Restaurants and shops in a city need short-range food deliveries that a courier can't make cheaply: one order, a kilometre or two along the pavement, at walking pace, all day. They need a sidewalk food delivery robot. It drives itself, with a remote operator in reserve, opens its load space for the customer without help, and is looked after by a small depot crew.

It works in rain and dust, on slabs, dropped kerbs and ramps, among pedestrians and children. It must notice people, kerbs and crossing traffic on all sides, and be noticed by drivers. Loss of power must never let it roll away. The computer must stay on while the battery is changed.

The maker is a contract builder of small series. Tool money covers a few small moulds, not moulds for large covers, and most of the assembly is done by hand. This is a middle-priced working machine: cost matters, but less than days out of service.

| Need | Target or limit |
|---|---|
| Yearly volume | 100 |
| Payload | 20 kg |
| Load | six stacked boxes, 400 x 400 x 45 mm each |
| Speed | 8 km/h |
| Ramp, loaded | climb and hold on 1 in 12 |
| Stop after power loss, loaded, level, from 8 km/h | within 1.5 m |
| Running time | 8 h a charge |
| Empty mass | at most 80 kg |
| Length, width | at most 950, 750 mm |
| Turning round | within a 1.2 m circle |
| Clearance under the hull, loaded | at least 90 mm |
| Kerb drop, loaded | 100 mm without lasting damage |
| Marker for drivers | reaches above 1.0 m |
| Force on a hand caught by a closing cover | at most 50 N |
| Battery change | one person, 2 minutes |
| Weather | rain and splashes |

The designer's answer:

**What the pavement asks for**

Loaded, the robot weighs about 90 kg, or 883 N. A ramp of 1 in 12 pulls it back with 73 N, which is 7.7 N m at wheels of 105 mm radius. The harder cases are turning on the spot and dropping off a kerb. For the drop I take 1,500 N on one wheel, an estimate still to be tested.

**Six small wheels that don't steer**

Car steering fails first. With 530 mm between end axles and wheels turned 30 degrees, the turning radius is 530/tan 30 = 918 mm, far outside a 1.2 m circle. So the robot turns by skidding.

Four wheels would make the simplest skidder. With 0.8 friction each of four wheels grips with 177 N, which is shared between scrubbing sideways, 265 mm from the centre, and driving, 296 mm from it. The two balance at 177 x 265/397 = 118 N of drive, or 12.4 N m a wheel. A hub motor that fits a 210 mm tyre gives 5 N m steadily and 14 at peak, so next to nothing would be left for a ramp or a kerb. With six wheels the middle pair hardly scrubs, and the same balance asks about 6.3 N m of each wheel for the seconds of a turn. Six it is, with axles 265 mm apart.

The motors drive directly, without gears. At 210 rpm the tyres run at 8.3 km/h, and on the ramp six times 5 N m stands against 7.7 plus rolling drag.

**Keeping six wheels on the ground**

Rigidly mounted, six wheels would leave some in the air on every slab edge. On each side the middle and rear wheels hang on a rocker that swings freely by 11 degrees each way, so the two can differ by 2 x 132.5 x sin 11 = 51 mm. The front wheel has a rocker of its own, held by a rubber spring that sets the robot's pitch.

Between rocker and wheel sits a pack of three spring-steel leaves, 44 x 3 mm. The drop bends them at the clamp's edge with 1,500 N x 100.5 mm = 151 N m. Shared equally over 3 x 66 mm³ that is 760 MPa. The wheel stands 68.5 mm outboard, so 103 N m of twist add some 270 MPa of shear; together they equal about 890 MPa. One leaf of equal strength would be 5.2 mm thick and 1.7 times as stiff, so it would land harder.

The rockers turn on two 20 mm shafts of 42CrMo4 that cross the whole hull. If both wheels of a pair land together, 3,000 N act 126 mm outside the hull's wall: up to 378 N m, or 484 MPa. The hub axle's 14 mm stub, weakened by an 8 mm cable bore and a clamping flat, sees 1,500 N x 52 mm where that flat begins, or about 365 MPa, so it is of the same steel.

**Stopping without power**

Motors brake in normal driving, but do nothing when dead. The four middle and rear wheels therefore carry spring-applied brakes of 5 N m. Together they give 20 N m against the ramp's 7.7. On the level they pull with 190 N, so 90 kg stop from 8 km/h in 1.2 m. Each has a latching hand lever, so that a dead robot can be pushed.

**Food above, battery below**

Boxes of 400 mm set the plan. The insulated bag is 410 mm wide inside, 437 long behind its divider and 276 deep; six boxes stack to 270. The battery lies flat under the bay, where its weight is lowest. Taking it out downward would use 90 of the 120 mm under the belly, so it comes up through a gasketed hatch in the bay's floor. It holds 36 V x 40 Ah = 1,440 Wh; nine tenths of that at a mean 152 W last 8.5 hours. A second battery of 88 Wh keeps the computer alive during a change: even the 112 W of the whole standing robot take under 4 Wh in two minutes.

**A dry hull instead of a tube frame**

A tube frame would need separate watertight boxes. A folded and welded pan of 3 mm aluminium is both frame and box. A deck closes it, three folded bulkheads stand on the deck, and a 3 mm top frame ties them. That frame is also a roof: water that passes the lid's seams gathers on it and leaves by four hoses. The motor and power boards sit on two trays that close openings in the belly; thermal pads lead the motor boards' heat into them.

**A lid that opens itself**

A lid hinged at the tail would stand between customer and food, so the hinge lies in front of the bay, across the back of the lidar's turret. Gas struts can't close a lid on command. A gear motor in the hinge barrel gives 16 N m against about 7 from the lid's weight. A clutch slips at about 18 N m: 1,500 N x 0.4 on linings of about 17 and 13 mm mean radius. A hand can then move the lid without harming the gear.

Closing, clutch and weight together make 25 N m. That is 42 N at the striker, 602 mm from the hinge, but 284 N only 88 mm from it. Pressure-sensitive edges along both sides turn the lid back at 15 N.

**Seeing and being seen**

One lidar on a mast looks over the shut lid. Six cameras, two radars and nine ultrasonic sensors watch the near field, the bay and the kerbs. A lit flag on a fibreglass whip reaches 1,138 mm.

**Processes for a hundred a year**

- Large covers and the tub are 2.5 mm ASA, formed over raised tools and routed. Injection moulds of that size wouldn't pay.
- Turret, sill, brackets and ducts are sintered nylon, which needs no tools.
- Axle sleeves and rocker covers, 1,000 pieces a year together, do earn small moulds, so they have draft and 3 mm walls. Tyres are moulded too.
- Sheet parts are laser-cut. Rims, axles and rockers are turned or milled from bar and block.

Motors, brakes, bearings, lidar, computer, batteries, lock and connectors are bought.

**Cables, assembly and service**

Each motor's 5 mm cable leaves through the hollow axle and follows the leaves to a sealed socket in the pan. The lid's cables cross at the hinge axis, through a hollow pin, so they twist but don't stretch.

Wheels, rockers, bulkheads, turret and lid are built as units. The pan takes its sockets, collars and shafts; then come deck, top frame, turret, nose, side panels, tub and tail. Rockers, wheels, lid and trays follow, and battery, hatch and bag go in last. The nose comes off alone after three screws. For a battery change the crew lifts out the bag and undoes four screws with folding rings.

**Check against the brief**

- Payload 20 kg: to be tested. Six boxes: met.
- Speed: met at the battery's nominal 36 V, 8.3 km/h, but missed toward the end of a charge. At 30 V the 230 rpm motors reach at most 192 rpm, or 7.6 km/h, so they need a faster winding. Ramp: met, 30 N m to drive and, with no hand lever left open, 20 to hold against 7.7.
- Power-loss stop: to be tested. Calculation gives 1.2 m on the level once the brakes have closed, and closing takes time; downhill it takes longer.
- Running time: to be tested; at the estimated mean power it is 8.5 h.
- Mass: to be weighed; the estimate is about 70 kg.
- Size: met, 840 mm long over the tail's stop switch and 664 wide over the hub caps.
- Turning: met, about 1.0 m if it turns about its middle axle.
- Hull clearance: met, about 110 mm at the drain valves. Beside the hull, though, the rocker covers hang to 100 mm at rest, the axle sleeves to 87 and the brakes to 55, so a sharp kerb can strike them. This stays open: sleeves and brakes need skids that ride over the edge, and the buyer has yet to say whether the 90 mm hold beside the hull too.
- Kerb drop: to be tested.
- Marker: met.
- Noticing people, kerbs and traffic on all sides: not shown. The sensors' fields of view have to be laid out, with the lid open too, and the blind spots closed.
- Caught hand: missed near the hinge and on the bay's rim. The safety edges end 88 mm behind the hinge's axis, and ahead of that a finger could meet more than 284 N. A hand on the rim can hold the lid clear of them, and less than 500 mm from the axis 25 N m press it with more than 50 N. So the edges must run on round the front of the lid to the turret, and along the bay's rim too, wherever a finger fits; room for them has to be found, and the force there tested. Elsewhere it is to be tested.
- Battery change and rain: to be tested. Dust: open, since the fan draws street air into the nose through a mesh with 4.6 mm holes; a filter, and the cooling it leaves, must be worked out.
- Yearly volume: the processes suit a hundred, with small moulds only, but the hours of sintering and hand assembly per robot have yet to be added up. Cost: not costed.

The stop switch in the rear ramp of the belly serves only the crew; with that one alone, only the watchdog and the remote operator could stop the robot on the street. So a second one, in series with it, sits 400 mm up on the tail, close under the light, where anyone can reach it; pranks will cost some runs.

One more danger remains: there is no handle or tow eye for moving a dead robot. With its levers latched open it can run away on a ramp, or later drive off without brakes, so a push handle that frees the brakes only while it is gripped must replace them; its cables to four sprung wheels have to be worked out.

The model that follows still lacks the longer safety edges, the push handle, the skids, the dust filter and the faster motors. Each of the five holds up its release.

design.py (build123d, millimetres) builds the pieces and their assembly, and ends with product, the parts list, where each made piece names the folder of its shop programs. Its other words: bodies: what moves as one, the first standing still; joins: how the copies of a body hold; joints: a tree, each at 0 in the pose drawn; stops: copies that meet at the end of a range; rolls: how it runs on the floor; springs: their two ends; cables: drawn only; order: each copy with the way it comes from, and how far; show: about six seconds of the product at work; along: threaded on before the wire is fixed; bends: pressed aside as the other moves; carries: the load of its use; yearly: how many are made in a year; spec: the ratings, loads, sizes and flows of such a product; drives: what moves each axis; tools: tool points with their payload. Part 1 of 5:

FILE: design.py
"""Six-wheeled sidewalk delivery robot. x to its right, y forward, z up; the origin lies on the floor under the middle axle."""
import math
from functools import cache

from build123d import *


SIDES = (1, -1)

# Running gear
TYRE_R, TYRE_W, TREAD_R, TREAD_GROOVES, TREAD_DEPTH, TYRE_STRETCH = 105, 54, 88, 32, 2, 1.5
SIDEWALL_RIB_R, CAP_BOSS_R = 83, 13
# Ribs in the tyre's bore lie in flutes of the rim: 14 N m press them with 0.3 MPa. Flange and ring each squeeze its foot
FLUTES, FLUTE_D, FLUTE_DEPTH, FLUTE_END_Z, TYRE_SQUEEZE = 8, 10, 3, 10, 0.8
TREAD_SWEEP = [(4, 12), (0.5, 23), (-2.2, 35), (-3.2, 48), (-3.3, 62)]  # a groove: degrees round the axle, and down the crown
AXLE_PITCH, WHEEL_X = 265, 296
AXLES_Y = (AXLE_PITCH, 0, -AXLE_PITCH)
PIVOT_Y, PIVOT_Z, ARM_X = AXLE_PITCH / 2, 180, 227.5
ROCK_ANGLE = 11  # travel of rockers and bogies

# Hub motor, along its axle from the middle of the tyre outward
RIM_R, RIM_HALF, FLANGE_R, FLANGE_Z, CAP_R, CAP_Z = 73, 20, 78, 24, 50, 36
ROTOR_R, STATOR_R, STATOR_BORE_R, STACK_HALF, SLOTS, MAGNETS = 62, 55, 35, 12, 27, 30
BEARING_BORE, BEARING_D, BEARING_W, BEARING_SPLIT = 17, 35, 10, 22.8  # bearing 6003
BEARING_SEAT_R = BEARING_D / 2 - 0.01  # N7, since the outer ring turns under the load
OUTER_BEARING_Z, INNER_BEARING_Z, SEAL_Z, SEAL_D = 20, -27, -35, 30  # shaft seal 17 x 30 x 7
RIM_FLOOR_Z, CARRIER_BACK_Z, CARRIER_FACE_Z, CARRIER_BORE = 19, 4, 13.5, 20
RIM_SCREW_R, RIM_SCREWS, ORING_Z, COVER_Z, TYRE_RING_T, TYRE_RING_BORE = 67.5, 8, -17, -23, 2, 120
SPIGOT_D, AXLE_END_Z, AXLE_BORE, AXLE_BORE_END, AXLE_FLAT = 14, -100, 8, -6, 5.8
FLAT_SPAN, WINDOW_SPAN, WINDOW_W, WINDOW_FLOOR, KEY_SPAN, KEY_W, KEY_FLOOR, KEYWAY_R = (-84, -52), (-15, 2), 7, 1, (6, 18), 5, 7, 12.3  # key DIN 6885 5 x 5 x 12
ENCODER_X, ENCODER_SIZE, ENCODER_HOLES = 24.5, (14, 36), [(0, 13), (0, -13)]

# Spring-applied brake of each bogie wheel, on a square of the motor cover
# Four give 20 N m. The laden robot needs 8 on a ramp of 1 in 12, and stops from 8 km/h in 1.2 m on the level.
BRAKE_R, BRAKE_BORE_R, BRAKE_SPAN, DISC_R, DISC_SPAN, BOSS_R, BOSS_FLATS = 50, 24.5, (-37.8, -23.8), 43, (-28.4, -25.4), 23, 40
BRAKE_HUB_R, BRAKE_FLANGE_R, BRAKE_FLANGE_T, BRAKE_SCREW_R, DOWEL_AT, DOWEL_D, DOWEL_L = 16.5, 36, 2.5, 30, 12.5, 4, 10
BRAKE_SINK_D, DOWEL_HOLE = 6.8, (4.2, 6)
# A hand lever turns a cam ring that holds the brake open, and latches at both ends. With all four thrown, a dead robot rolls at about 20 N
RELEASE_SPAN, RELEASE_RING, RELEASE_REACH, RELEASE_HALF, RELEASE_THROW = (-35, -32), (40, 46), 85, 6, 25

# Suspension
# Each wheel hangs on a main leaf under two helpers. A laden drop of 100 mm puts 1500 N on it, and 900 MPa in the leaves.
ARM_W, LEAF_T, LEAVES, CLAMP_T, SEAT_CLAMP_T, LEAF_Z = 44, 3, 3, 6, 8, 137
PACK_T, SPACER_REACH, LEAF_GAP = LEAVES * LEAF_T, 10, 0.5
HELPER_TIP = PIVOT_Y - SPACER_REACH - 2
BLOCK_BOTTOM, BLOCK_TOP = -16, LEAF_Z - TYRE_R
BLOCK_Z, WASHER_T = ARM_X + ARM_W / 2 - WHEEL_X, 2.5  # washer ISO 7092 14
SHOULDER_Z = BLOCK_Z + WASHER_T
BLOCK_HOLES, SLEEVE_HOLES = [(11, 0), (-11, 0)], [(14, 25), (-14, 25)]
SEAT_HALF, SEAT_Z, WING_Y, BUFFER_Y, BUFFER_X, BUFFER_D = 32, LEAF_Z + PACK_T - PIVOT_Z, 56, 42, 217, 25
SPRING_BUFFER_L, STOP_BUFFER_L, STUD_L = 35, 20, 18  # the empty robot presses a spring buffer 4 mm
BUMP_STOP_L = 17  # squeezed by a fifth at the end of the front arm's travel
SEAT_HOLES, HOUSING_HOLES = [(x, y) for x in (13, -13) for y in (22, -22)], [(10, 0), (-10, 0)]
ROCKER_OUTLINE = [(SEAT_HALF, SEAT_Z, 1), (SEAT_HALF, -22, 9), (WING_Y, -11, 3), (WING_Y, 0, 1), (24, 0, 9), (12, 19, 12)]
SHAFT_D, SHAFT_HALF, BUSH_D, BUSH_FLANGE, CLIP_X = 20, 255.5, 23, 1.5, 251.2  # bush 20 x 23 x 16.5, circlip DIN 471 20
COLLAR_L, COLLAR_R, COLLAR_FLANGE, COLLAR_SCREW_R, COLLAR_GRUB_Z, COLLAR_PILOT_D, COLLAR_PILOT_L = 33.8, 27, 8, 21, 22, 26, 2.5
HOUSING_X, HOUSING_HALF, HOUSING_BOTTOM, CROWN_R, DIMPLE_Z, DIMPLE_D = 33.5, 64, -80, 42, 16, 10

# Outer skin
HALF_W, TAIL_Y, NOSE_Y, SEAM_Y, CHEEK_Y = 260, -428, 388, 125, 40
TAIL_BOW, NOSE_BOW, CHEEK_BOW, TAIL_CORNER, NOSE_CORNER = 1500, 1500, 3500, 78, 84
TOP_Z, CREST_Y, CROWN, REAR_FALL, FRONT_FALL = 582, 60, 2200, 7000, 1250
BELLY_Z, TOP_EDGE, BELLY_EDGE, HEM_Z = 206, 50, 45, 214
WALL, BOND, GAP, FOAM_SQUEEZE = 2.5, 0.1, 1.5, 2.2
WAIST_Z, STRIP_H, STRIP_W, EDGE_W, EDGE_H = 496, 12, 8, 11, 16
LID_Z = WAIST_Z + STRIP_H + GAP
SCOOP_SPAN, SCOOP_Z, SCOOP_DEPTH = (-332, 84), 266, 5
TAIL_HALF, TAIL_SPAN, TAIL_R, TAIL_RISE, VALANCE_HALF = 217, (252, 536), 55, 9, 131
VALANCE_LIP = 25  # its hem ends in a square lip, so far inside the tail's outline
LAMP_Z, LAMP_SIZE, LAMP_RING, REAR_SONAR_X, TAIL_PORT, TAIL_STOP = 461, (326, 60), 10, 96, (-34, 4), (112, 400)
FACE_HALF, FACE_SPAN, FACE_R, FACE_LAP = 214, (264, 481), 28, 10
FRONT_CAMERA_Z, FRONT_SONAR, LENS_D, BEZEL_D, SONAR_D = 450, (161, 303), 16, 24, 20
TAIL_SENSORS = [(0, LENS_D), (REAR_SONAR_X, SONAR_D), (-REAR_SONAR_X, SONAR_D)]
# Cameras and sonars stop on their heads, are clocked by a flat in a D-hole, and are drawn up by a nut
SENSOR_HEAD, CAMERA_BODY, SONAR_BODY = 3, (12, 5.3, 20), (16, 7.2, 22)  # a body: its thread, its flat from the axis, its end behind the face
BEZEL_SLEEVE, LAMP_BOSS, WINDOW_BOSS_X, POD_BOSS = (22, 12), 10, 244, 7  # where the nuts bear: behind the sonar's face, the tail's face, and the pod's
TAIL_BEZEL = (60, 32)
WINDOW_OUTLINE = [(SEAM_Y - 20, 411), (186, 411, 26), (220, LID_Z - GAP), (SEAM_Y - 20, LID_Z - GAP)]
SIDE_CAMERA, VENT_SPAN, VENT_Z, VENT_H = (157, 482), (145, 318), 254, 24
MESH_HOLE, MESH_PITCH, MESH_COUNT = 4.6, 5.8, (27, 4)  # 23 cm2 open
BROW_Y, BROW_CORNER, NOTCH_Y, PAD_HALF, PAD_Y, PAD_RISE = 235, (243, 218), 167, 206, 146, 3
BASE_HALF, BASE_Y, BASE_R = 130, 363, 36
CREASE_END = (186, 330)  # where the pad runs out on the nose

# Turret, hinge and lid
HINGE_Y, HINGE_Z, BARREL_R, BARREL_HALF, KNUCKLE_X = 212, 600, 35, 117, 146
LID_ANGLE, LID_MAX = 72, 90
LIDAR_Y, LIDAR_D, LIDAR_SPAN, LIDAR_CAP, LIDAR_WAY = 278, 94, (676, 770), 10, 95.5
TURRET_CAP_Z, LIDAR_SEAL_Z, LIDAR_CORD, LIDAR_GROOVE = 680, 683.5, 3, (2.4, 4)  # O-ring 94 x 3
HEAD_ROWS = [(560, 43, 250, 353, 30), (600, 54, 216, 353, 35), (645, 59, 205, 350, 38), (672, 58, 207, 346, 42), (684, 54, 217, 338, 46), (690, 50, 227, 329, 49)]
NECK_ROWS = [(540, 104, 214, 359, 50), (566, 68, 214, 350, 40), (590, 54, 214, 346, 34), (620, 52, 214, 344, 33), (655, 52, 214, 342, 32)]
RADOME_SIZE, RADOME_Z, RADOME_Y = (50, 84), 612, 352
# The radome is bonded by its rim to a ledge in the turret, with play on each side that takes the scatter of two prints and their paint
RADOME_DEPTH, RADOME_PLAY = 10, 0.4
CHEEK_X, CHEEK_T, CHEEK_R, CHEEK_FEET, GEAR_PILOT, GEAR_SCREW_R = 104, 12, 29, (-12, 16), 32, 20
HINGE_ARM_X, HINGE_ARM_T, HINGE_SHAFT_D, HINGE_BUSH_D, CAP_SCREW_R, CAP_D, CAP_T = 132, 16, 12, 14, 18.5, 43, 1
CAP_PIN_R, CAP_PIN_D = 13, 2.5
# Slip clutch in the drive arm, along the shaft from the gear's face. 1500 N on two linings slip at 18 N m, which is 29 N at the striker; the lid's weight adds 7 N m
CLUTCH_FOOT_Z, CLUTCH_HUB_D, CLUTCH_D, CLUTCH_BORE, CLUTCH_FLATS, CLUTCH_WEB, CLUTCH_RECESS, LINING_T = 4, 24, 44, 20, 16, 6, 31, 1.5
PLATE_D, PLATE_T, DISC_SPRING, LID_KEY_SPAN, LID_SHAFT_END = 30, 5, (28, 10.2, 1.25, 1.6), (5.5, 30.5), 40.5  # the spring's outside, bore, thickness and fitted height
PANEL_Z, DOME_Z, DOME_HALF, DOME_SPAN, PANEL_HALF, PANEL_SPAN = 524.5, 550.5, 194, (-334, 140), 236, (-364, 206)
TAIL_SEAT_Z, RIB_END_Y, RIB_SCREWS_Y, FOOT_SCREWS_Y = 547, -190, (126, 156), (180, 197)
HINGE_ARM_OUTLINE = [(116, 535, 2), (167, 535, 7), (173, PANEL_Z + WALL, 2), (206, PANEL_Z + WALL, 2), (236, 590, 25), (236, 624, 22), (188, 624, 22), (193, TAIL_SEAT_Z, 6.5), (116, TAIL_SEAT_Z, 2)]
PANEL_SCREW_X, PANEL_SCREWS_Y, CORNER_SCREW, POD_Y, POD_SIZE, POD_DROP, EMBOSS = 205, (-268, 24), (215, 168), -216, (90, 172), 33, (-8, 88)
POD_BLEND, EMBOSS_RIB = 5, ((-21, -4), 122, 122)  # the rib across the embossed disc: its middle, length and angle
PANEL_SCREWS = [(s * x, y) for s in SIDES for x, y in [(PANEL_SCREW_X, v) for v in PANEL_SCREWS_Y] + [CORNER_SCREW]]
POD_CAMERA_Y, POD_LAMP_Y, POD_LAMP_SIZE = -251, -192, (24, 62)
STRIKER_Y, STRIKER_Z, STRIKER_D, STRIKER_HOLES, BOLT_Z, BOLT_STROKE = -390, 544, 10, [(19, 0), (-19, 0)], 510.5, 8

# Bay
BAY_HALF, BAY_SPAN, BAY_R, BAY_DRAFT, FLOOR_R, RIM_Z, RIM_W, PLATEAU_Y = 218, (-346, 150), 45, 1.2, 20, 516, 14, 219
LINER_T, LINER_TOP, LINER_INSET, DIVIDER_Y = 4, 510, 3, 112
HATCH_OPENING, HATCH_LAP, HATCH_T, GASKET_T, GASKET_FITTED, MAT_T = 4, 24, 3, 6, 4, 10  # the first two beyond the battery's outline
FLASHING_HALF, FLASHING_T, FLASHING_TOP, FLASHING_SCREWS = 114, 1.5, 542, [(x, 530) for x in (95, 0, -95)]
SEAL_T = 12  # semi-closed EPDM foam, 3 kPa when the lid squeezes it by 3.5
SILL_HALF, SILL_Y, BUTTON_X, SILL_SCREWS = 188, -370, -106, [(140, -394), (-140, -394)]

# Flag
FLAG_X, FLAG_Y, MOUNT_Z, MOUNT_D, MOUNT_T, SOCKET_TOP, POLE_D, POLE_SPAN = 272, 30, 447, 58, 24, 575, 7, (530, 1000)
MOUNT_HOLES, POLE_WALL, BACKING_T = [(16, -8), (-16, -8)], 1, 3

# Frame
PAN_T, SHEET_T, PAN_Z, PAN_HALF, PAN_FLANGE, PAN_FLAT, PAN_SPAN = 3, 2, 120, 170, 232, (-250, 185), (-385, 315)
DECK_T, DECK_HALF, FRAME_T = 3, 226, 3
DECK_Z, FRAME_Z = HEM_Z + DECK_T, WAIST_Z - FRAME_T
DECK_SCREWS = [(s * 218, y) for s in SIDES for y in (-338, -45, 232)]
FOOT_CLEATS_Y, TOP_CLEATS_Y, FOOT_SCREW_X, TOP_SCREW_X = (-312, 54), (-310, -145, 20), 217, 245
WHEEL_SOCKETS = [(s, y, z) for s in SIDES for y, z in ((176, 150), (-128, 141), (-192, 150))]
BRAKE_SOCKETS = [(s, y, 141) for s in SIDES for y in (-104, -164)]
WHEEL_SOCKET, BRAKE_SOCKET, SOCKET_TAIL, PLUG_OUT = (16, 11.4, 15), (10, 8, 7), 15, 10  # thread, plug and its depth; a wheel's plug passes its axle nut
BULKHEADS = {"rear": (-356, -1, 175, 85), "middle": (162, 1, 200, 180), "face": (348, -1, 185, 150)}  # web's back, way of the flanges, half width, screws
FLANGE_L, FLANGE_HOLE = 32, 21
PEG_D, HANGER_AT, CHIN_Y = 6, (236, 222), 354.5
NOSE_CLEAT_X, NOSE_CLEATS_Z, TAIL_POST_X, TAIL_POSTS_Z, VALANCE_POST = 240, (298, 384), 150, (310, 395), (60, 238)
TAIL_POSTS, SERVICE_D = [(s * TAIL_POST_X, z) for s in SIDES for z in TAIL_POSTS_Z], 12
TUB_SCREWS, TURRET_FEET = [(185, 204), (-185, 204)], [(s * 143, y) for s in SIDES for y in (262, 304)]
MAST_D, MAST_FOOT_T, MAST_FEET, LIDAR_HOLES = 50, 6, [(x, y) for x in (42, -42) for y in (16, -16)], [(x, y) for x in (18, -18) for y in (34, -34)]
LATCH_HOLES, TUBE_WALL = [(22, -401), (60, -401)], 2
ROOF_INSET, DRAINS, DRAIN_D, VALVE_D, WELD_GAP = 7, [(s * x, y) for x, y in ((200, 324), (85, -395)) for s in SIDES], 12, 8, 0.3

# Electrics
PAN_FLOOR = PAN_Z + PAN_T
BATTERY_SIZE, BATTERY_Y, CRADLE_T = (280, 165, 90), -30, 3  # 80 upright cells 21700, 10 in series
CRADLE_SCREWS = [(s * 152, BATTERY_Y + y) for s in SIDES for y in (-60, 60)]
HATCH_SCREWS, BATTERY_PAD = [(x, BATTERY_Y + y) for x in (90, -90) for y in (97, -97)], (60, 120, 11)
BOARD_SIZE, BOARD_T, BOARD_R, BOARD_HOLES = (120, 90), 1.6, 3, [(x, y) for x in (55, -55) for y in (40, -40)]
TRAYS_Y, TRAY_Z, TRAY_HALF, TRAY_LAP, BOARD_X, TRAY_STANDOFF, WEB_STANDOFF = (122, -187), PAN_Z - PAN_T, (141, 60), 13, 66, 8, 10
TRAY_HOLES = [(x, y) for x in (135, -135) for y in (40, -40)]
TRAY_BOARDS = [(s * BOARD_X, TRAYS_Y[k]) for s, k in ((-1, 0), (1, 1), (-1, 1), (1, 0))]
DISPLAY_SIZE, DISPLAY_Z, DISPLAY_HOLES = (260, 100), 348, [(x, y) for x in (124, -124) for y in (44, -44)]
CONTROLLER_Z, TELE_Z, TELE_HOLES, HEADLIGHT = 348, 420, [(9, 0), (-9, 0)], (162, 400)
CONTROLLER_SIZE, JUNCTION_SIZE, JUNCTION_Z, JUNCTION_HOLES = (160, 90), (90, 40), 412, [(x, y) for x in (40, -40) for y in (15, -15)]
COMPUTER_SIZE, COMPUTER_Z, COMPUTER_HOLES, FAN_HOLES = (240, 150, 66), 350, [(x, y) for x in (128, -128) for y in (60, -60)], [(36, 36), (-36, -36)]
# The fan draws about 6 litres a second through the left vent and a duct; they leave by the right vent. That keeps the nose, with its 60 W, some 6 K over the street.
DUCT_ROWS = [(-262, 168, 314, 238, 270), (-226, 168, 314, 238, 272), (-191, 224, 302, 254, 304), (-179, 224, 302, 254, 304),
             (-70, 255.5, 297, 312, 380), (-10, 255.5, 297, 312, 380)]  # x, then from and to in y and in z
DUCT_FEET, DUCT_JOINT_X, FAN_SIZE = [(-200, 245), (-200, 290)], -185, 80
RADAR, RADAR_HOLES = (236, 341), [(0, 17), (0, -17)]
BACKUP_SIZE, BACKUP_AT, STRAP_HOLE_Y, STRAP_T, SPEAKER_AT, CONTACTOR_AT = (120, 56, 38), (-70, 256), 46, 1.5, (196, 292), (146, 112)
CONTACTOR_SIZE, FUSE_SIZE, RESISTOR_SIZE, FUSE_AT, EAR = (30, 36, 42), (26, 36, 22), (40, 190, 20), (-146, 112), 6
DECK_GROMMETS, FRAME_WAYS, RAMP_BUTTONS = [(125, 235), (-150, 235)], [(0, LIDAR_Y), (-78, 218), (80, LIDAR_Y)], {"Stop switch": 0, "Key switch": 40, "Charge socket": -40}
FRAME_BORES = {"Lidar grommet": ((6, 0, 0),), "Hinge grommet": ((4, -3, -3.5), (2.4, 2.5, 2), (2.4, -2.5, 2)), "Antenna grommet": ((3, 0, 0),)}  # each cable's diameter and place
SILL_WAYS, RELEASE_AT = [(-25, -404), (BUTTON_X, -400), (-BUTTON_X, -400)], (192, -355)  # the lock's lead, the button's, and the lock's release cable; the key barrel that pulls it
STRIP_WAYS, EDGE_WAYS, SLEEVE_HOLE = [(s * (HALF_W - STRIP_W - 0.75), -338) for s in SIDES], [(s * 243, -348) for s in SIDES], 4
KERB_SONARS = [(1, -100), (1, 0), (1, 100), (-1, -80), (-1, 80)]
# Their holders turn them up from the ramps to 5 and 6 degrees under level: the axes meet the ground 1.7 m before the nose and 1.4 m behind the tail. Lidar and cameras find drops.
KERB_TURN, KERB_REACH, KERB_CUP_D, KERB_SCREWS, KERB_WAY, LEAD_HOLE = 50, 42, 32, [(21, 0), (-21, 0)], (0, 6), 12

CLEAR = {3: 3.4, 4: 4.5, 5: 5.5, 6: 6.6, 8: 9}  # ISO 273 medium
CLINCH_HOLE, STANDOFF_HOLE, PILOT = {4: 5.4, 5: 6.4}, 4.2, {3.9: 3.1, 4.8: 3.9}
LEAD_IN, PITCH = 0.5, {3: 0.5, 4: 0.7, 5: 0.8, 6: 1, 8: 1.25, 10: 0.75, 12: 1, 16: 1, 19: 1}
EDGE_BREAK = 0.3  # brushed onto the cut edges of sheets that are too large to tumble
UP, DOWN, FORE, AFT, RIGHT, LEFT = (0, 0, 1), (0, 0, -1), (0, 1, 0), (0, -1, 0), (1, 0, 0), (-1, 0, 0)
CUT, KEEP = Mode.SUBTRACT, Mode.INTERSECT


# ---------------------------------------------------------------- sketches and features that many pieces use

def level(z):
    return Plane.XY.offset(z)


def across(y):
    """Sketch in x and z; its normal points aft."""
    return Plane.XZ.offset(-y)


def lengthwise(x):
    """Sketch in y and z; its normal points to the right."""
    return Plane.YZ.offset(x)


def at(point, z_dir=UP, x_dir=None):
    return Location(Plane(point, x_dir or (FORE if abs(z_dir[0]) > 0.9 else RIGHT), z_dir))


def ring_of(radius, count, start=0):
    return [(radius * math.cos(a), radius * math.sin(a)) for a in (math.radians(start + 360 * k / count) for k in range(count))]


def both_sides(half):
    """An outline from its right half."""
    return half + [(-p[0], *p[1:]) for p in reversed(half)]


def oblong(u0, u1, v0, v1, r=0):
    return [(u0, v0, r), (u1, v0, r), (u1, v1, r), (u0, v1, r)]


def sector(r0, r1, start, end, r=0):
    """Four corners between two radii and two angles; the outer two are rounded."""
    return [(*ring_of(radius, 1, angle)[0], corner) for radius, angle, corner in ((r0, start, 0), (r1, start, r), (r1, end, r), (r0, end, 0))]


def outline(plane, corners):
    """A sketch from corners (u, v) or (u, v, radius)."""
    with BuildSketch() as sketch:
        Polygon(*[c[:2] for c in corners], align=None)
        for c in corners:
            if len(c) > 2 and c[2]:
                fillet(sketch.vertices().sort_by_distance((c[0], c[1], 0))[0], c[2])
    return plane * sketch.sketch


def prism(plane, corners, depth, mode=Mode.ADD):
    extrude(outline(plane, corners), amount=depth, dir=plane.z_dir, mode=mode)


def block(x0, x1, y0, y1, z0, z1, mode=Mode.ADD):
    prism(level(min(z0, z1)), oblong(*sorted((x0, x1)), *sorted((y0, y1))), abs(z1 - z0), mode)


def rounds(plane, d, points, depth, mode=Mode.ADD):
    with BuildSketch(plane) as sketch:
        with Locations(*points):
            Circle(d / 2)
    extrude(sketch.sketch, amount=depth, dir=plane.z_dir, mode=mode)


def holes(plane, d, points, depth):
    rounds(plane, d, points, depth, CUT)


def tapped(plane, d, points, depth):
    """Blind threads; the tap drill goes three pitches deeper."""
    holes(plane, d, points, depth)
    holes(plane, d - PITCH[d], points, depth + math.copysign(3 * PITCH[d], depth))


def seat(plane, d, length):
    """A through bore with a lead-in at both ends."""
    r = d / 2
    revolve(outline(Plane(plane.origin, plane.x_dir, -plane.y_dir), [(0, 0), (r + LEAD_IN, 0), (r, LEAD_IN), (r, length - LEAD_IN), (r + LEAD_IN, length), (0, length)]), Axis(plane.origin, plane.z_dir), mode=CUT)


def d_shape(body, play=0):
    """The section of a sensor's threaded body, or of its hole."""
    thread, flat, _ = body
    with BuildSketch() as sketch:
        Circle(thread / 2 + play)
        with Locations((flat + play, 0)):
            Rectangle(thread, thread, align=(Align.MIN, Align.CENTER), mode=CUT)
        fillet(sketch.vertices().group_by(Axis.X)[-1], 2 + play)
    return sketch.sketch


def sensor_seat(face, head_d, body):
    """The counterbore and D-hole for a sensor whose face lies at that place."""
    shoulder = Plane(face).offset(-SENSOR_HEAD)
    holes(shoulder, head_d + 0.2, [(0, 0)], 2 * SENSOR_HEAD)
    extrude(shoulder * d_shape(body, 0.1), amount=body[2], dir=-shoulder.z_dir, mode=CUT)


def slot(plane, centre, length, width, depth, mode=CUT, angle=0):
    with BuildSketch(plane) as sketch:
        with Locations(centre):
            SlotOverall(length, width, rotation=angle)
    extrude(sketch.sketch, amount=depth, dir=plane.z_dir, mode=mode)


def turned(profile, mode=Mode.ADD):
    """A profile of (radius, z) revolved about z."""
    revolve(outline(Plane.XZ, profile), Axis.Z, mode=mode)


def tapered(*sections, mode=Mode.ADD, ruled=True):
    loft([outline(plane, corners).face() for plane, corners in sections], ruled=ruled, mode=mode)


def bent(middle, t):
    """The section of a sheet of thickness t along the corners of its middle line; inside radius t."""
    ways = [(Vector(*b) - Vector(*a)).normalized() for a, b in zip(middle, middle[1:])]
    faces = ([], [])
    for p, a, b in zip(middle, [ways[0], *ways], [*ways, ways[-1]]):
        mitre, turn = Vector(-a.Y - b.Y, a.X + b.X) / (1 + a.dot(b)), a.cross(b).Z
        for face, side in zip(faces, SIDES):
            q = Vector(*p) + mitre * (side * t / 2)
            face.append((q.X, q.Y, 0 if abs(turn) < 1e-9 else t if turn * side > 0 else 2 * t))
    return faces[0] + faces[1][::-1]


# ---------------------------------------------------------------- the skin, from which all shells are cut

@cache
def plan(inset=0):
    with BuildSketch() as sketch:
        with Locations((HALF_W - CHEEK_BOW, CHEEK_Y)):
            Circle(CHEEK_BOW - inset)
        with Locations((CHEEK_BOW - HALF_W, CHEEK_Y)):
            Circle(CHEEK_BOW - inset, mode=KEEP)
        with Locations((0, CHEEK_Y)):
            Rectangle(600, 400, align=(Align.CENTER, Align.MIN), mode=KEEP)
            Rectangle(2 * (HALF_W - inset), 700, align=(Align.CENTER, Align.MAX))
        with Locations((0, TAIL_Y + TAIL_BOW)):
            Circle(TAIL_BOW - inset, mode=KEEP)
        with Locations((0, NOSE_Y - NOSE_BOW)):
            Circle(NOSE_BOW - inset, mode=KEEP)
        fillet(sketch.vertices().sort_by(Axis.Y)[:2], TAIL_CORNER - inset)
        fillet(sketch.vertices().sort_by(Axis.Y)[-2:], NOSE_CORNER - inset)
    return sketch.sketch


def plan_prism(inset, z, depth, mode=Mode.ADD):
    extrude(level(z) * plan(inset), amount=depth, dir=UP, mode=mode)


@cache
def skin(inset=0):
    """The body with its lid shut, inset all round."""
    with BuildPart() as part:
        plan_prism(inset, BELLY_Z + inset, 500)
        with BuildSketch(across(CREST_Y)) as sky:
            with Locations((0, TOP_Z)):
                Rectangle(600, 400)
            with Locations((0, TOP_Z - CROWN)):
                Circle(CROWN - inset, mode=CUT)
        revolve(sky.sketch, Axis((0, CREST_Y, TOP_Z - REAR_FALL), RIGHT), 5, mode=CUT)
        revolve(sky.sketch, Axis((0, CREST_Y, TOP_Z - FRONT_FALL), LEFT), 20, mode=CUT)
        fillet([e for e in part.edges() if e.bounding_box().min.Z > 450 and abs(e.center().Y - CREST_Y) > 0.001], TOP_EDGE - inset)
        fillet(part.edges().group_by(Axis.Z)[0], BELLY_EDGE - inset)
    return part.part


def tail_outline(grow=0):
    return oblong(-TAIL_HALF - grow, TAIL_HALF + grow, TAIL_SPAN[0] - grow, TAIL_SPAN[1] + grow, TAIL_R + grow)


def face_outline(grow=0):
    return oblong(-FACE_HALF - grow, FACE_HALF + grow, FACE_SPAN[0] - grow, FACE_SPAN[1] + grow, FACE_R + grow)


def brow_edge(grow=0):
    """The right half of the lid's front edge, in plan."""
    return [(HALF_W + 10, BROW_CORNER[1] - 17 + grow), (BROW_CORNER[0] + grow / 2, BROW_Y + grow, 20)]


def nose_opening():
    return both_sides([(HALF_W + 10, SEAM_Y - 10), *brow_edge(GAP), (BASE_HALF + 1, BROW_Y + GAP), (BASE_HALF + 1, BASE_Y + 1, BASE_R + 1)])


def bow(y, radius, inset, z0, z1, mode=Mode.ADD):
    """The upright cylinder that the tail at y is bowed to."""
    rounds(level(z0), 2 * (radius - inset), [(0, y + radius)], z1 - z0, mode)


def on_tail(x, z, depth=0):
    """A place on the raised face of the tail, facing out."""
    out = Vector(x, -math.sqrt(TAIL_BOW ** 2 - x ** 2), 0).normalized()
    return at(Vector(0, TAIL_Y - TAIL_RISE + TAIL_BOW, z) + out * (TAIL_BOW - depth), tuple(out), tuple(Vector(UP).cross(out)))


def nose_front(x):
    return NOSE_Y - NOSE_BOW + math.sqrt(NOSE_BOW ** 2 - x ** 2)


def cheek(y):
    return HALF_W - CHEEK_BOW + math.sqrt(CHEEK_BOW ** 2 - (y - CHEEK_Y) ** 2)


FRONT_CAMERA, REAR_CAMERA = at((0, NOSE_Y - WALL - BOND + SENSOR_HEAD, FRONT_CAMERA_Z), FORE), on_tail(0, LAMP_Z, WALL + BOND - 3 - SENSOR_HEAD)
SIDE_CAMERAS, POD_CAMERA = [at((s * cheek(SIDE_CAMERA[0]), *SIDE_CAMERA), (s, 0, 0)) for s in SIDES], at((0, POD_CAMERA_Y - POD_Y, 0.8 - POD_DROP), DOWN)
FRONT_SONARS = [at((s * FRONT_SONAR[0], nose_front(FRONT_SONAR[0]) + 3, FRONT_SONAR[1]), FORE, (s, 0, 0)) for s in SIDES]
REAR_SONARS, KERB_SONAR = [on_tail(s * REAR_SONAR_X, LAMP_Z, 0.5) for s in SIDES], Rot(-KERB_TURN, 0, 0) * Pos(0, 0, KERB_REACH)


@cache
def flank_form(inset=0):
    """The right flank with the scoop along its hem."""
    (y0, y1), grow = SCOOP_SPAN, inset * 0.3
    with BuildPart() as scoop:
        tapered((lengthwise(HALF_W - 9), oblong(y0 + 16 - grow, y1 - 16 + grow, 150, SCOOP_Z - 16 + grow, 14)),
                (lengthwise(HALF_W + 4), oblong(y0 - 7 - grow, y1 + 7 + grow, 150, SCOOP_Z + 7 + grow, 37)))
        tapered(*[(lengthwise(HALF_W - 9 - d), oblong(y0 + 16 + d - grow, y1 - 16 - d + grow, 150, SCOOP_Z - 16 + grow, 14)) for d in (0, 40)])
        scoop.part = scoop.part.moved(Pos(-inset, 0, 0))
        add(Pos(-SCOOP_DEPTH, 0, 0) * skin(inset), mode=CUT)
    with BuildPart() as part:
        add(skin(inset))
        block(100, 300, -500, SEAM_Y + 30, HEM_Z - 4.5 - inset / 5, WAIST_Z + 20, KEEP)
        add(scoop.part, mode=CUT)
    return part.part


@cache
def tail_form(inset=0):
    """The tail with its raised, bevelled face."""
    with BuildPart() as raised:
        prism(across(TAIL_Y + 50), tail_outline(-6 - inset / 4), 80)
        bow(TAIL_Y - TAIL_RISE, TAIL_BOW, inset, 200, 600, KEEP)
        face = raised.faces().sort_by(Axis.Y)[0]
        chamfer(face.edges(), 28, 14, reference=face)
    with BuildPart() as part:
        add(skin(inset))
        block(-300, 300, -500, TAIL_Y + 45, 150, 650, KEEP)
        add(raised.part)
    return part.part


@cache
def nose_form(inset=0):
    """The nose, on whose top the lid's pad runs out between two creases."""
    half, y = CREASE_END
    top = lambda v: TOP_Z - FRONT_FALL + math.sqrt(FRONT_FALL ** 2 - (v - CREST_Y) ** 2)
    slope = Plane((0, y, top(y) - inset), RIGHT, (0, top(BROW_Y) - top(y), y - BROW_Y))
    with BuildPart() as pad:
        tapered(*[(slope.offset(h), both_sides([(PAD_HALF + g, BROW_Y - y - 5), (half + g, 5)])) for h, g in ((-16, 12 - inset / 5), (6, -36 - inset / 5))])
        add(skin(inset).rotate(Axis((0, y, top(y)), LEFT), math.degrees(PAD_RISE / (y - BROW_Y))), mode=KEEP)
    with BuildPart() as part:
        add(skin(inset))
        add(pad.part)
    return part.part


@cache
def brow_form(inset=0):
    """The front of the lid with the low pad that the knuckles stand on."""
    with BuildPart() as pad:
        prism(level(500), oblong(-PAD_HALF + inset / 5, PAD_HALF - inset / 5, PAD_Y + inset / 5, 300, 28 - inset / 5), 100)
        add(skin(inset - PAD_RISE), mode=KEEP)
        top = pad.faces().sort_by(Axis.Z)[-1]
        chamfer(top.edges(), 9, 4, reference=top)
    with BuildPart() as part:
        add(skin(inset))
        block(-300, 300, SEAM_Y - 30, 320, 480, 650, KEEP)
        add(pad.part)
    return part.part


# ---------------------------------------------------------------- shells

@cache
def make_nose():
    """Slides onto four pegs, and comes off by itself after three screws."""
    with BuildPart() as part:
        add(nose_form())
        add(nose_form(WALL), mode=CUT)
        block(-300, 300, SEAM_Y + GAP / 2, 400, HEM_Z + BOND, 600, KEEP)
        prism(level(LID_Z - GAP), nose_opening(), 100, CUT)
        prism(lengthwise(-300), WINDOW_OUTLINE, 600, CUT)
        prism(across(400), face_outline(), 60, CUT)
        slot(lengthwise(-300), (sum(VENT_SPAN) / 2, VENT_Z), VENT_SPAN[1] - VENT_SPAN[0], VENT_H, 600)
    return part.part


def face_holes():
    return [(BEZEL_SLEEVE[0] + 0.2, (s * FRONT_SONAR[0], FRONT_SONAR[1])) for s in SIDES]


@cache
def make_face_window():
    with BuildPart() as part:
        add(skin(WALL + BOND))
        add(skin(2 * WALL + BOND), mode=CUT)
        prism(across(400), face_outline(FACE_LAP), 60, KEEP)
        for d, point in face_holes():
            holes(across(400), d, [point], 60)
        extrude(Plane(FRONT_CAMERA) * d_shape(CAMERA_BODY, 0.1), amount=10, dir=AFT, mode=CUT)
    return part.part


def flag_holes():
    return [(CLEAR[4], (FLAG_Y + u, MOUNT_Z + v)) for u, v in MOUNT_HOLES] + [(6, (FLAG_Y, MOUNT_Z - 8))]


@cache
def side_panel():
    with BuildPart() as part:
        add(flank_form())
        add(flank_form(WALL), mode=CUT)
        block(VALANCE_HALF + GAP / 2, 300, -500, SEAM_Y - GAP / 2, HEM_Z + BOND, WAIST_Z - BOND, KEEP)
        prism(across(-380), tail_outline(GAP), 80, CUT)
    return part.part


@cache
def make_right_panel():
    with BuildPart() as part:
        add(side_panel())
        for d, point in flag_holes():
            holes(lengthwise(HALF_W + 1), d, [point], -10)
    return part.part


@cache
def make_left_panel():
    with BuildPart() as part:
        add(mirror(side_panel(), Plane.YZ, mode=Mode.PRIVATE))
    return part.part


@cache
def make_tail_panel():
    with BuildPart() as part:
        add(tail_form())
        add(tail_form(WALL), mode=CUT)
        prism(across(TAIL_Y + 40), tail_outline(), 80, KEEP)
        slot(across(-400), (0, LAMP_Z), LAMP_SIZE[0] + 1, LAMP_SIZE[1] + 1, 60)
        holes(Plane(on_tail(*TAIL_STOP, -2)), 19.2, [(0, 0)], -10)
    return part.part


@cache
def make_valance():
    web = BULKHEADS["rear"][0] - SHEET_T
    posts = [(s * VALANCE_POST[0], VALANCE_POST[1]) for s in SIDES]
    with BuildPart() as part:
        add(skin())
        add(skin(WALL), mode=CUT)
        rounds(across(web), 14, posts, 80)
        plan_prism(0, HEM_Z, WALL)
        plan_prism(VALANCE_LIP, HEM_Z, WALL, CUT)
        add(skin(), mode=KEEP)
        block(GAP / 2 - VALANCE_HALF, VALANCE_HALF - GAP / 2, -500, web, HEM_Z, TAIL_SPAN[0] - GAP, KEEP)
        holes(across(web), PILOT[3.9], posts, 14)
    return part.part


@cache
def tail_lens(length, width):
    """A slot-shaped piece of 3 mm acrylic, bent to the tail's bow."""
    with BuildPart() as part:
        bow(TAIL_Y - TAIL_RISE, TAIL_BOW, WALL + BOND - 3, 400, 520)
        bow(TAIL_Y - TAIL_RISE, TAIL_BOW, WALL + BOND, 400, 520, CUT)
        slot(across(-400), (0, LAMP_Z), length, width, 60, KEEP)
    return part.part


@cache
def make_tail_light():
    with BuildPart() as part:
        add(tail_lens(*LAMP_SIZE))
        slot(across(-400), (0, LAMP_Z), *(v - 2 * LAMP_RING + 1 for v in LAMP_SIZE), 60)
    return part.part


@cache
def make_tail_strip():
    with BuildPart() as part:
        add(tail_lens(*(v - 2 * LAMP_RING for v in LAMP_SIZE)))
        for x, d in (*TAIL_SENSORS, TAIL_PORT):
            holes(Plane(on_tail(x, LAMP_Z, -2)), d + 0.2, [(0, 0)], -10)
    return part.part


@cache
def lamp_channel(inset, depth, width):
    with BuildPart() as part:
        bow(TAIL_Y - TAIL_RISE, TAIL_BOW, inset, 400, 520)
        bow(TAIL_Y - TAIL_RISE, TAIL_BOW, inset + depth, 400, 520, CUT)
        slot(across(-400), (0, LAMP_Z), *(v - LAMP_RING + width for v in LAMP_SIZE), 60, KEEP)
        slot(across(-400), (0, LAMP_Z), *(v - LAMP_RING - width for v in LAMP_SIZE), 60)
    return part.part


@cache
def make_lamp_housing():
    with BuildPart() as part:
        bow(TAIL_Y - TAIL_RISE, TAIL_BOW, WALL + BOND, 400, 520)
        bow(TAIL_Y - TAIL_RISE, TAIL_BOW, WALL + BOND + 6, 400, 520, CUT)
        slot(across(-400), (0, LAMP_Z), LAMP_SIZE[0] + 16, LAMP_SIZE[1] + 14, 60, KEEP)
        add(lamp_channel(WALL - 1, 5.1, 6), mode=CUT)
        block(-300, 300, -500, -400, WAIST_Z, 520, CUT)
        for x, d in TAIL_SENSORS:
            rounds(Plane(on_tail(x, LAMP_Z, LAMP_BOSS)), d + 6, [(0, 0)], 3)
        rounds(Plane(REAR_CAMERA).offset(-SENSOR_HEAD), LENS_D - 0.2, [(0, 0)], -5)
        sensor_seat(REAR_CAMERA, LENS_D, CAMERA_BODY)
        for face in REAR_SONARS:
            sensor_seat(face, SONAR_D, SONAR_BODY)
        holes(across(-400), 5, [(50, LAMP_Z - (LAMP_SIZE[1] - LAMP_RING) / 2)], 60)
    return part.part


@cache
def make_tail_leds():
    return lamp_channel(WALL + 2.6, 1.5, 5)


@cache
def make_light_strip():
    with BuildPart() as part:
        plan_prism(0, 0, STRIP_H)
        plan_prism(STRIP_W, 0, STRIP_H, CUT)
        block(TAIL_HALF - 1, 300, -500, SEAM_Y - GAP / 2, 0, STRIP_H, KEEP)
    return part.part


@cache
def make_side_leds():
    with BuildPart() as part:
        block(HALF_W - STRIP_W - 1, HALF_W - STRIP_W, -330, CHEEK_Y, 2, STRIP_H - 2)
    return part.part


@cache
def make_gutter_seal():
    """A hollow safety edge, which also breaks splashes and hides the side panel's screws; the lid's own seal shuts the bay.
    It stands 6.5 above the light strip, so the hem presses a finger onto it first, and the lid backs off. The lid takes its last 10 degrees in a second, and stops within 3 mm."""
    with BuildPart() as part:
        plan_prism(STRIP_W + 1.5, 0, EDGE_H)
        plan_prism(STRIP_W + 1.5 + EDGE_W, 0, EDGE_H, CUT)
        fillet(part.edges().filter_by(Axis.Z, reverse=True), 3)
        block(SILL_HALF + 4, 300, -500, SEAM_Y - GAP / 2, -1, EDGE_H + 1, KEEP)
    return part.part


@cache
def make_right_window():
    top, (y, z) = LID_Z - GAP, SIDE_CAMERA
    with BuildPart() as flange:
        add(skin(WALL + BOND))
        add(skin(WALL + 3), mode=CUT)
        prism(lengthwise(200), [(SEAM_Y + 2, 403), (193, 403, 30), (228, top), (SEAM_Y + 2, top)], 100, KEEP)
    with BuildPart() as part:
        add(skin())
        add(skin(WALL + 1), mode=CUT)
        block(243, 252, SEAM_Y + 2, 214, top - 3, top)
        rounds(lengthwise(WINDOW_BOSS_X), LENS_D + 4, [(y, z)], 11)
        prism(lengthwise(200), [(SEAM_Y + GAP / 2, 411.5), (185.6, 411.5, 25.5), (219.4, top), (SEAM_Y + GAP / 2, top)], 100, KEEP)
        add(flange.part)
        rounds(lengthwise(cheek(y) - 1), BEZEL_D, [(y, z)], 2)
        sensor_seat(SIDE_CAMERAS[0], LENS_D, CAMERA_BODY)
    return part.part


@cache
def make_left_window():
    with BuildPart() as part:
        add(mirror(make_right_window(), Plane.YZ, mode=Mode.PRIVATE))
    return part.part


@cache
def make_right_vent():
    centre, length = (sum(VENT_SPAN) / 2, VENT_Z), VENT_SPAN[1] - VENT_SPAN[0]
    with BuildSketch(lengthwise(200)) as mesh:
        with Locations(centre):
            with GridLocations(MESH_PITCH, MESH_PITCH, *MESH_COUNT):
                Rectangle(MESH_HOLE, MESH_HOLE)
    with BuildPart() as part:
        add(skin(WALL + BOND))
        add(skin(WALL + 2.5), mode=CUT)
        slot(lengthwise(200), centre, length + 14, VENT_H + 12, 100, KEEP)
        extrude(mesh.sketch, amount=100, dir=RIGHT, mode=CUT)
    return part.part


@cache
def make_left_vent():
    with BuildPart() as part:
        add(mirror(make_right_vent(), Plane.YZ, mode=Mode.PRIVATE))
    return part.part


@cache
def make_sonar_bezel():
    x, z = FRONT_SONAR
    with BuildPart() as part:
        y = nose_front(x)
        loft([across(y - 8) * Pos(x, z) * Face(Wire.make_circle(23)), across(y + 3) * Pos(x, z) * Face(Wire.make_circle(14))])
        add(skin(WALL), mode=CUT)
        rounds(Plane(FRONT_SONARS[0]), BEZEL_SLEEVE[0], [(0, 0)], -BEZEL_SLEEVE[1])
        sensor_seat(FRONT_SONARS[0], SONAR_D, SONAR_BODY)
    return part.part


@cache
def make_camera_bezel():
    with BuildPart() as part:
        turned([(LENS_D / 2 + BOND, 0), (BEZEL_D / 2, 0), (BEZEL_D / 2, SENSOR_HEAD - 1), (BEZEL_D / 2 - 1.5, SENSOR_HEAD), (LENS_D / 2 + 1.5, SENSOR_HEAD), (LENS_D / 2 + BOND, SENSOR_HEAD - 1)])
    return part.part


@cache
def make_tail_bezel():
    """The low swelling of the tail strip round the rear camera."""
    (w, h), r = (v / 2 for v in TAIL_BEZEL), BEZEL_D / 2
    with BuildPart() as part:
        face = Plane(REAR_CAMERA)
        tapered(*[(face.offset(z), oblong(-w, w, -h, h, 10)) for z in (-SENSOR_HEAD - 1, 1 - SENSOR_HEAD)], (face, oblong(-r - 3, r + 3, -r, r, 10)))
        bow(TAIL_Y - TAIL_RISE, TAIL_BOW, WALL + BOND - 3, 400, 520, CUT)
        holes(face, LENS_D + 0.2, [(0, 0)], -2 * SENSOR_HEAD)
    return part.part


# Cleats, hangers, posts and ribs are bonded in a jig that holds them by their screw holes and pegs, and the shell by its outside.

@cache
def make_nose_cleat():
    y = BULKHEADS["middle"][0] + SHEET_T
    with BuildPart() as part:
        block(NOSE_CLEAT_X - 7, 270, y, y + 30, -13, 13)
        plan_prism(WALL + BOND, -20, 40, KEEP)
        rounds(across(y), PEG_D, [(NOSE_CLEAT_X, 0)], 7)
        chamfer(part.faces().sort_by(Axis.Y)[0].edges(), 1.5)
    return part.part


@cache
def make_chin_cleat():
    with BuildPart() as part:
        block(-20, 20, CHIN_Y - 5.5, NOSE_Y, DECK_Z, DECK_Z + 20)
        add(skin(WALL + BOND), mode=KEEP)
        holes(level(DECK_Z), PILOT[3.9], [(0, CHIN_Y)], 14)
    return part.part


@cache
def make_right_hanger():
    x, y = HANGER_AT
    with BuildPart() as part:
        prism(level(FRAME_Z), [(x - 7, y - 7, 5), (x + 7, y - 7, 5), (x + 11, y + 4), (HALF_W, y + 4), (HALF_W, y + 34), (x + 8, y + 34), (x - 7, y + 7)], -22)
        add(skin(WALL + BOND), mode=KEEP)
        holes(level(FRAME_Z), PILOT[3.9], [HANGER_AT], -14)
    return part.part


@cache
def make_left_hanger():
    with BuildPart() as part:
        add(mirror(make_right_hanger(), Plane.YZ, mode=Mode.PRIVATE))
    return part.part


@cache
def make_top_cleat():
    inner = HALF_W - WALL - BOND
    with BuildPart() as part:
        prism(across(16), [(TOP_SCREW_X - 6, 0), (TOP_SCREW_X - 6, -16), (inner - 3, -28), (inner, -28), (inner, 0)], 32)
        holes(level(0), PILOT[3.9], [(TOP_SCREW_X, 0)], -14)
    return part.part


@cache
def make_foot_cleat():
    with BuildPart() as part:
        prism(across(15), [(FOOT_SCREW_X - 6, DECK_Z), (270, DECK_Z), (270, DECK_Z + 22), (240, DECK_Z + 22), (FOOT_SCREW_X + 7, DECK_Z + 12), (FOOT_SCREW_X - 6, DECK_Z + 12, 3)], 30)
        add(Pos(-SCOOP_DEPTH, 0, 0) * skin(WALL + BOND), mode=KEEP)
        holes(level(DECK_Z), PILOT[3.9], [(FOOT_SCREW_X, 0)], 14)
    return part.part


@cache
def make_tail_post():
    web = BULKHEADS["rear"][0] - SHEET_T
    with BuildPart() as part:
        rounds(across(web), 14, [(TAIL_POST_X, 0)], 90)
        rounds(across(TAIL_Y + 6), 34, [(TAIL_POST_X, 0)], 20)
        bow(TAIL_Y - TAIL_RISE, TAIL_BOW, WALL + BOND, -20, 20, KEEP)
        holes(across(web), PILOT[3.9], [(TAIL_POST_X, 0)], 14)
    return part.part


# ---------------------------------------------------------------- bay

def bay_outline(z, grow):
    g = grow - (RIM_Z - z) * math.tan(math.radians(BAY_DRAFT))
    return level(z), oblong(-BAY_HALF - g, BAY_HALF + g, BAY_SPAN[0] - g, BAY_SPAN[1] + g, BAY_R + g)


@cache
def bay(grow=0, lift=0):
    """The room in the tub, over a floor that is higher by lift."""
    with BuildPart() as part:
        tapered(bay_outline(DECK_Z + WALL + lift - grow, grow), bay_outline(RIM_Z + 10, grow))
        fillet(part.edges().group_by(Axis.Z)[0], FLOOR_R + grow)
    return part.part

@cache
def tub_form(drop=0, root=2.5):
    """All that lies under the tub's upper face, or under a face lower by drop."""
    def plateau(z):
        g = RIM_W - drop + (RIM_Z - z) / 4
        return level(z), oblong(-BAY_HALF - g, BAY_HALF + g, BAY_SPAN[0] - g, PLATEAU_Y - RIM_W + g, BAY_R - 8 + g)
    foot, top = WAIST_Z + WALL - drop, RIM_Z - drop
    with BuildPart() as part:
        block(-300, 300, -460, 280, DECK_Z - 20 - drop, foot)
        tapered(plateau(foot), plateau(top))
        add(bay(drop), mode=CUT)
        fillet(part.edges().group_by(Axis.Z)[-1], 5.5 - drop)
        fillet([e for e in part.edges() if abs(e.center().Z - foot) < 0.01 and abs(e.center().X) < 280 and -440 < e.center().Y < 260], root + drop)
    return part.part


def tub_outline():
    edge = HALF_W - STRIP_W - 1.5
    return LATCH_NOTCH + both_sides([(edge, -406, 72), (edge, CHEEK_Y), (edge - 1.5, SEAM_Y - 6, 4), (240.5, SEAM_Y + 2, 6), (240.5, 231, 50), (KNUCKLE_X, 231), (KNUCKLE_X, 198, 5), (BARREL_HALF + 2, 198), (BARREL_HALF + 2, NOTCH_Y, 5)])


def hatch_outline(grow):
    return oblong(-BATTERY_SIZE[0] / 2 - grow, BATTERY_SIZE[0] / 2 + grow, BATTERY_Y - BATTERY_SIZE[1] / 2 - grow, BATTERY_Y + BATTERY_SIZE[1] / 2 + grow, 6 + grow / 2)


LATCH_NOTCH = both_sides([(-122, -406), (-122, SILL_Y - 1, 6)])


def tub_holes():
    return TUB_SCREWS + SILL_SCREWS + EDGE_WAYS + [(s * TOP_SCREW_X, y) for s in SIDES for y in TOP_CLEATS_Y]


@cache
def make_tub():
    with BuildPart() as part:
        add(tub_form())
        add(tub_form(WALL), mode=CUT)
        prism(level(DECK_Z - 10), tub_outline(), 400, KEEP)
        prism(level(DECK_Z - 1), hatch_outline(HATCH_OPENING), 10, CUT)
        holes(level(DECK_Z), CLEAR[6], HATCH_SCREWS, WALL)
        holes(level(WAIST_Z - 1), CLEAR[4], tub_holes(), 30)
        holes(across(BAY_SPAN[0] - WALL), SERVICE_D, TAIL_POSTS, -12)  # behind the liner, for the tail panel's screws
    return part.part


@cache
def make_battery_hatch():
    """Laps the tub's floor on a gasket and holds the battery down. It is undone and lifted by the folding rings of its screws."""
    with BuildPart() as part:
        prism(level(0), hatch_outline(HATCH_LAP), HATCH_T)
        holes(level(0), CLEAR[5], HATCH_SCREWS, HATCH_T)
    return part.part


@cache
def make_hatch_gasket():
    with BuildPart() as part:
        prism(level(0), hatch_outline(HATCH_LAP), GASKET_T)
        prism(level(0), hatch_outline(HATCH_OPENING + 1), GASKET_T, CUT)
        holes(level(0), CLEAR[5], HATCH_SCREWS, GASKET_T)
    return part.part


@cache
def make_floor_mat():
    """Levels the floor round the hatch."""
    with BuildPart() as part:
        prism(level(0), bay_outline(DECK_Z + WALL, -FLOOR_R)[1], MAT_T)
        prism(level(0), hatch_outline(HATCH_LAP + 1), MAT_T, CUT)
    return part.part


@cache
def make_tub_seal():
    """Shuts the gap between the top frame and the tub's wall."""
    with BuildPart() as part:
        prism(level(0), bay_outline(WAIST_Z, 12)[1], 8)
        prism(level(0), bay_outline(WAIST_Z, 0.5)[1], 8, CUT)
    return part.part


@cache
def make_roof_seal():
    """Shuts the gap between the top frame and the nose with its windows."""
    with BuildPart() as part:
        plan_prism(WALL - FOAM_SQUEEZE, 0, 6)
        block(-300, 300, 227, 400, 0, 6, KEEP)
        plan_prism(WALL + 1.5, 0, 6)
        plan_prism(ROOF_INSET + 6, 0, 6, CUT)
        block(-300, 300, SEAM_Y + 2, 400, 0, 6, KEEP)
    return part.part


@cache
def make_tail_seal():
    """Shuts the gap between the top frame and the tail panel, from one light strip to the other."""
    with BuildPart() as part:
        prism(level(0), both_sides([(197, TAIL_Y + 15), (149, TAIL_Y - 10)]), 8)  # follows the bevel of the raised face
        bow(TAIL_Y - TAIL_RISE, TAIL_BOW, WALL - FOAM_SQUEEZE, 0, 8, KEEP)
        plan_prism(WALL - FOAM_SQUEEZE, 0, 8)
        plan_prism(STRIP_W + 1.5, 0, 8, CUT)
        block(1 - TAIL_HALF, TAIL_HALF - 1, -500, BAY_SPAN[0], 0, 8, KEEP)
    return part.part


LINER_FLOOR_Z = DECK_Z + WALL + MAT_T + LINER_T


def liner_outline(inset=0):
    return bay_outline(LINER_FLOOR_Z - LINER_T, -LINER_INSET - inset)[1]


@cache
def make_liner():
    """The wall of the bag: one flat strip, sewn into a ring behind the divider and then to its floor."""
    with BuildPart() as part:
        prism(level(LINER_FLOOR_Z), liner_outline(), LINER_TOP - LINER_FLOOR_Z)
        prism(level(LINER_FLOOR_Z), liner_outline(LINER_T), LINER_TOP - LINER_FLOOR_Z, CUT)
        block(-BOND, BOND, 0, 200, LINER_FLOOR_Z, LINER_TOP, CUT)
    return part.part


@cache
def make_liner_floor():
    with BuildPart() as part:
        prism(level(0), liner_outline(), LINER_T)
    return part.part


@cache
def make_liner_binding():
    with BuildPart() as part:
        prism(level(0), bay_outline(LINER_TOP, -0.3)[1], 6)
        prism(level(0), liner_outline(LINER_T + 0.5), 6, CUT)
    return part.part


def divider_outline(inset):
    half = liner_outline(LINER_T + inset)[1][0]
    return oblong(-half, half, inset, 276 - inset, 48 - inset)


@cache
def make_divider():
    with BuildPart() as part:
        prism(level(0), divider_outline(9), 8)
    return part.part


@cache
def make_divider_binding():
    with BuildPart() as part:
        prism(level(0), divider_outline(0), 8)
        prism(level(0), divider_outline(9), 8, CUT)
    return part.part


@cache
def sill_form(inset):
    with BuildPart() as part:
        half, top = SILL_HALF - inset, TAIL_SPAN[1] - inset
        prism(across(SILL_Y - inset), both_sides([(half, WAIST_Z + WALL - inset), (half, top - 20, 6), (half - 36, top, 30)]), 60)
        fillet([e for e in part.faces().sort_by(Axis.Y)[-1].edges() if e.center().Z > WAIST_Z + WALL + 1], 5 - inset)
        plan_prism(11 + inset, WAIST_Z - 10, 80, KEEP)
    return part.part


@cache
def make_sill():
    foot, top = WAIST_Z + WALL, TAIL_SPAN[1]
    with BuildPart() as part:
        add(sill_form(0))
        add(sill_form(WALL), mode=CUT)
        rounds(level(foot), 11, SILL_SCREWS, top - foot - 2)
        holes(level(foot), PILOT[3.9], SILL_SCREWS, 14)
        slot(level(top - 5), (0, STRIKER_Y), 20, STRIKER_D + 3, 10, angle=90)
        holes(level(top - 5), 19.2, [(BUTTON_X, STRIKER_Y)], 10)
    return part.part


# ---------------------------------------------------------------- turret and hinge

def barrel(x0, x1, r, mode=Mode.ADD):
    rounds(lengthwise(x0), 2 * r, [(HINGE_Y, HINGE_Z)], x1 - x0, mode)


def barrel_skirt(x0, x1, front):
    lean = math.radians(14)
    touch = (HINGE_Y - BARREL_R * math.cos(lean), HINGE_Z + BARREL_R * math.sin(lean))
    prism(lengthwise(x0), [touch, (touch[0] - 8, touch[1] - 8 / math.tan(lean)), (touch[0] - 8, 571), (HINGE_Y - 30, 560), *front], x1 - x0)


def tower(rows, inset):
    tapered(*[(level(z), oblong(inset - half, half - inset, y0 + inset, y1 - inset, r - inset)) for z, half, y0, y1, r in rows], ruled=False)


def turret_form(inset=0):
    """Neck and head."""
    with BuildPart() as head:
        tower(HEAD_ROWS, inset)
        prism(lengthwise(-100), [(190, 636 + inset), (262 + inset / 2, 636 + inset, 60 + inset), (345 + inset, 560 + inset / 2), (345 + inset, 540), (190, 540)], 200, CUT)
    with BuildPart() as part:
        tower(NECK_ROWS, inset)
        block(-150, 150, 180, BROW_Y + GAP + 1 + inset, 500, 590 + inset, CUT)
        add(head.part)
    return part.part


@cache
def make_turret():
    half, ledge = BARREL_HALF + BOND, RADOME_Y - RADOME_DEPTH - BOND
    with BuildPart() as hollow:
        add(turret_form(MOULD_WALL))
        prism(across(ledge - WALL), radome_outline(MOULD_WALL), -20, CUT)
        block(-half, half, 180, 380, TURRET_CAP_Z, 700, CUT)
    with BuildPart() as part:
        add(skin())
        prism(level(500), both_sides([(BASE_HALF, BROW_Y + GAP), (BASE_HALF, BASE_Y, BASE_R)]), 100, KEEP)
        add(turret_form())
        add(skin(WALL), mode=CUT)
        add(hollow.part, mode=CUT)
        barrel(-half, half, BARREL_R + BOND, CUT)
        block(-half, half, HINGE_Y - BARREL_R, HINGE_Y + BARREL_R + BOND, WAIST_Z, HINGE_Z, CUT)
        holes(level(520), LIDAR_WAY, [(0, LIDAR_Y)], 200)
        depth, width = LIDAR_GROOVE
        holes(level(LIDAR_SEAL_Z - width / 2), LIDAR_D + 2 * depth, [(0, LIDAR_Y)], width)
        prism(across(ledge), radome_outline(RADOME_PLAY), -20, CUT)
        prism(across(ledge), radome_outline(-WALL), 7, CUT)
    return part.part


COVER_BACK_Y = HINGE_Y - BARREL_R
FLASHING_Y = COVER_BACK_Y - 1  # on its squeezed gasket


@cache
def make_hinge_cover():
    inner = BARREL_R - MOULD_WALL
    with BuildPart() as part:
        barrel(-BARREL_HALF, BARREL_HALF, BARREL_R)
        barrel_skirt(-BARREL_HALF, BARREL_HALF, [(HINGE_Y + BARREL_R, 560), (HINGE_Y + BARREL_R, HINGE_Z)])
        block(-BARREL_HALF, BARREL_HALF, HINGE_Y - BARREL_R, HINGE_Y - inner, WAIST_Z + 4, 580)
        barrel(-BARREL_HALF, BARREL_HALF, inner, CUT)
        block(-BARREL_HALF, BARREL_HALF, HINGE_Y - inner, HINGE_Y + inner, WAIST_Z, HINGE_Z, CUT)
        holes(level(520), LIDAR_WAY, [(0, LIDAR_Y)], 200)
        rounds(across(COVER_BACK_Y), 9, FLASHING_SCREWS, -8.5)
        holes(across(COVER_BACK_Y), PILOT[3.9], FLASHING_SCREWS, -8.5)
    return part.part


@cache
def make_flashing(brushed=True):
    """Covers the joint between the hinge cover and the bay's rim."""
    y, z = FLASHING_Y - FLASHING_T / 2, RIM_Z + FLASHING_T / 2
    with BuildPart() as part:
        prism(lengthwise(-FLASHING_HALF), bent([(NOTCH_Y - 2.5, z), (y, z), (y, FLASHING_TOP)], FLASHING_T), 2 * FLASHING_HALF)
        if brushed:
            ends = [e for end in part.faces().filter_by(Axis.X) for e in end.edges() if e.length > FLASHING_T + 0.1]
            lips = [e for lip in (part.faces().sort_by(Axis.Y)[0], part.faces().sort_by(Axis.Z)[-1]) for e in lip.edges().filter_by(Axis.X)]
            chamfer(ends + lips, EDGE_BREAK)
        holes(across(FLASHING_Y), CLEAR[4], FLASHING_SCREWS, FLASHING_T)
    return part.part


@cache
def make_flashing_gasket():
    with BuildPart() as part:
        prism(level(0), oblong(-FLASHING_HALF, FLASHING_HALF, RIM_Z + 4, FLASHING_TOP + 4), 1.5)
        holes(level(0), CLEAR[4], FLASHING_SCREWS, 1.5)
    return part.part
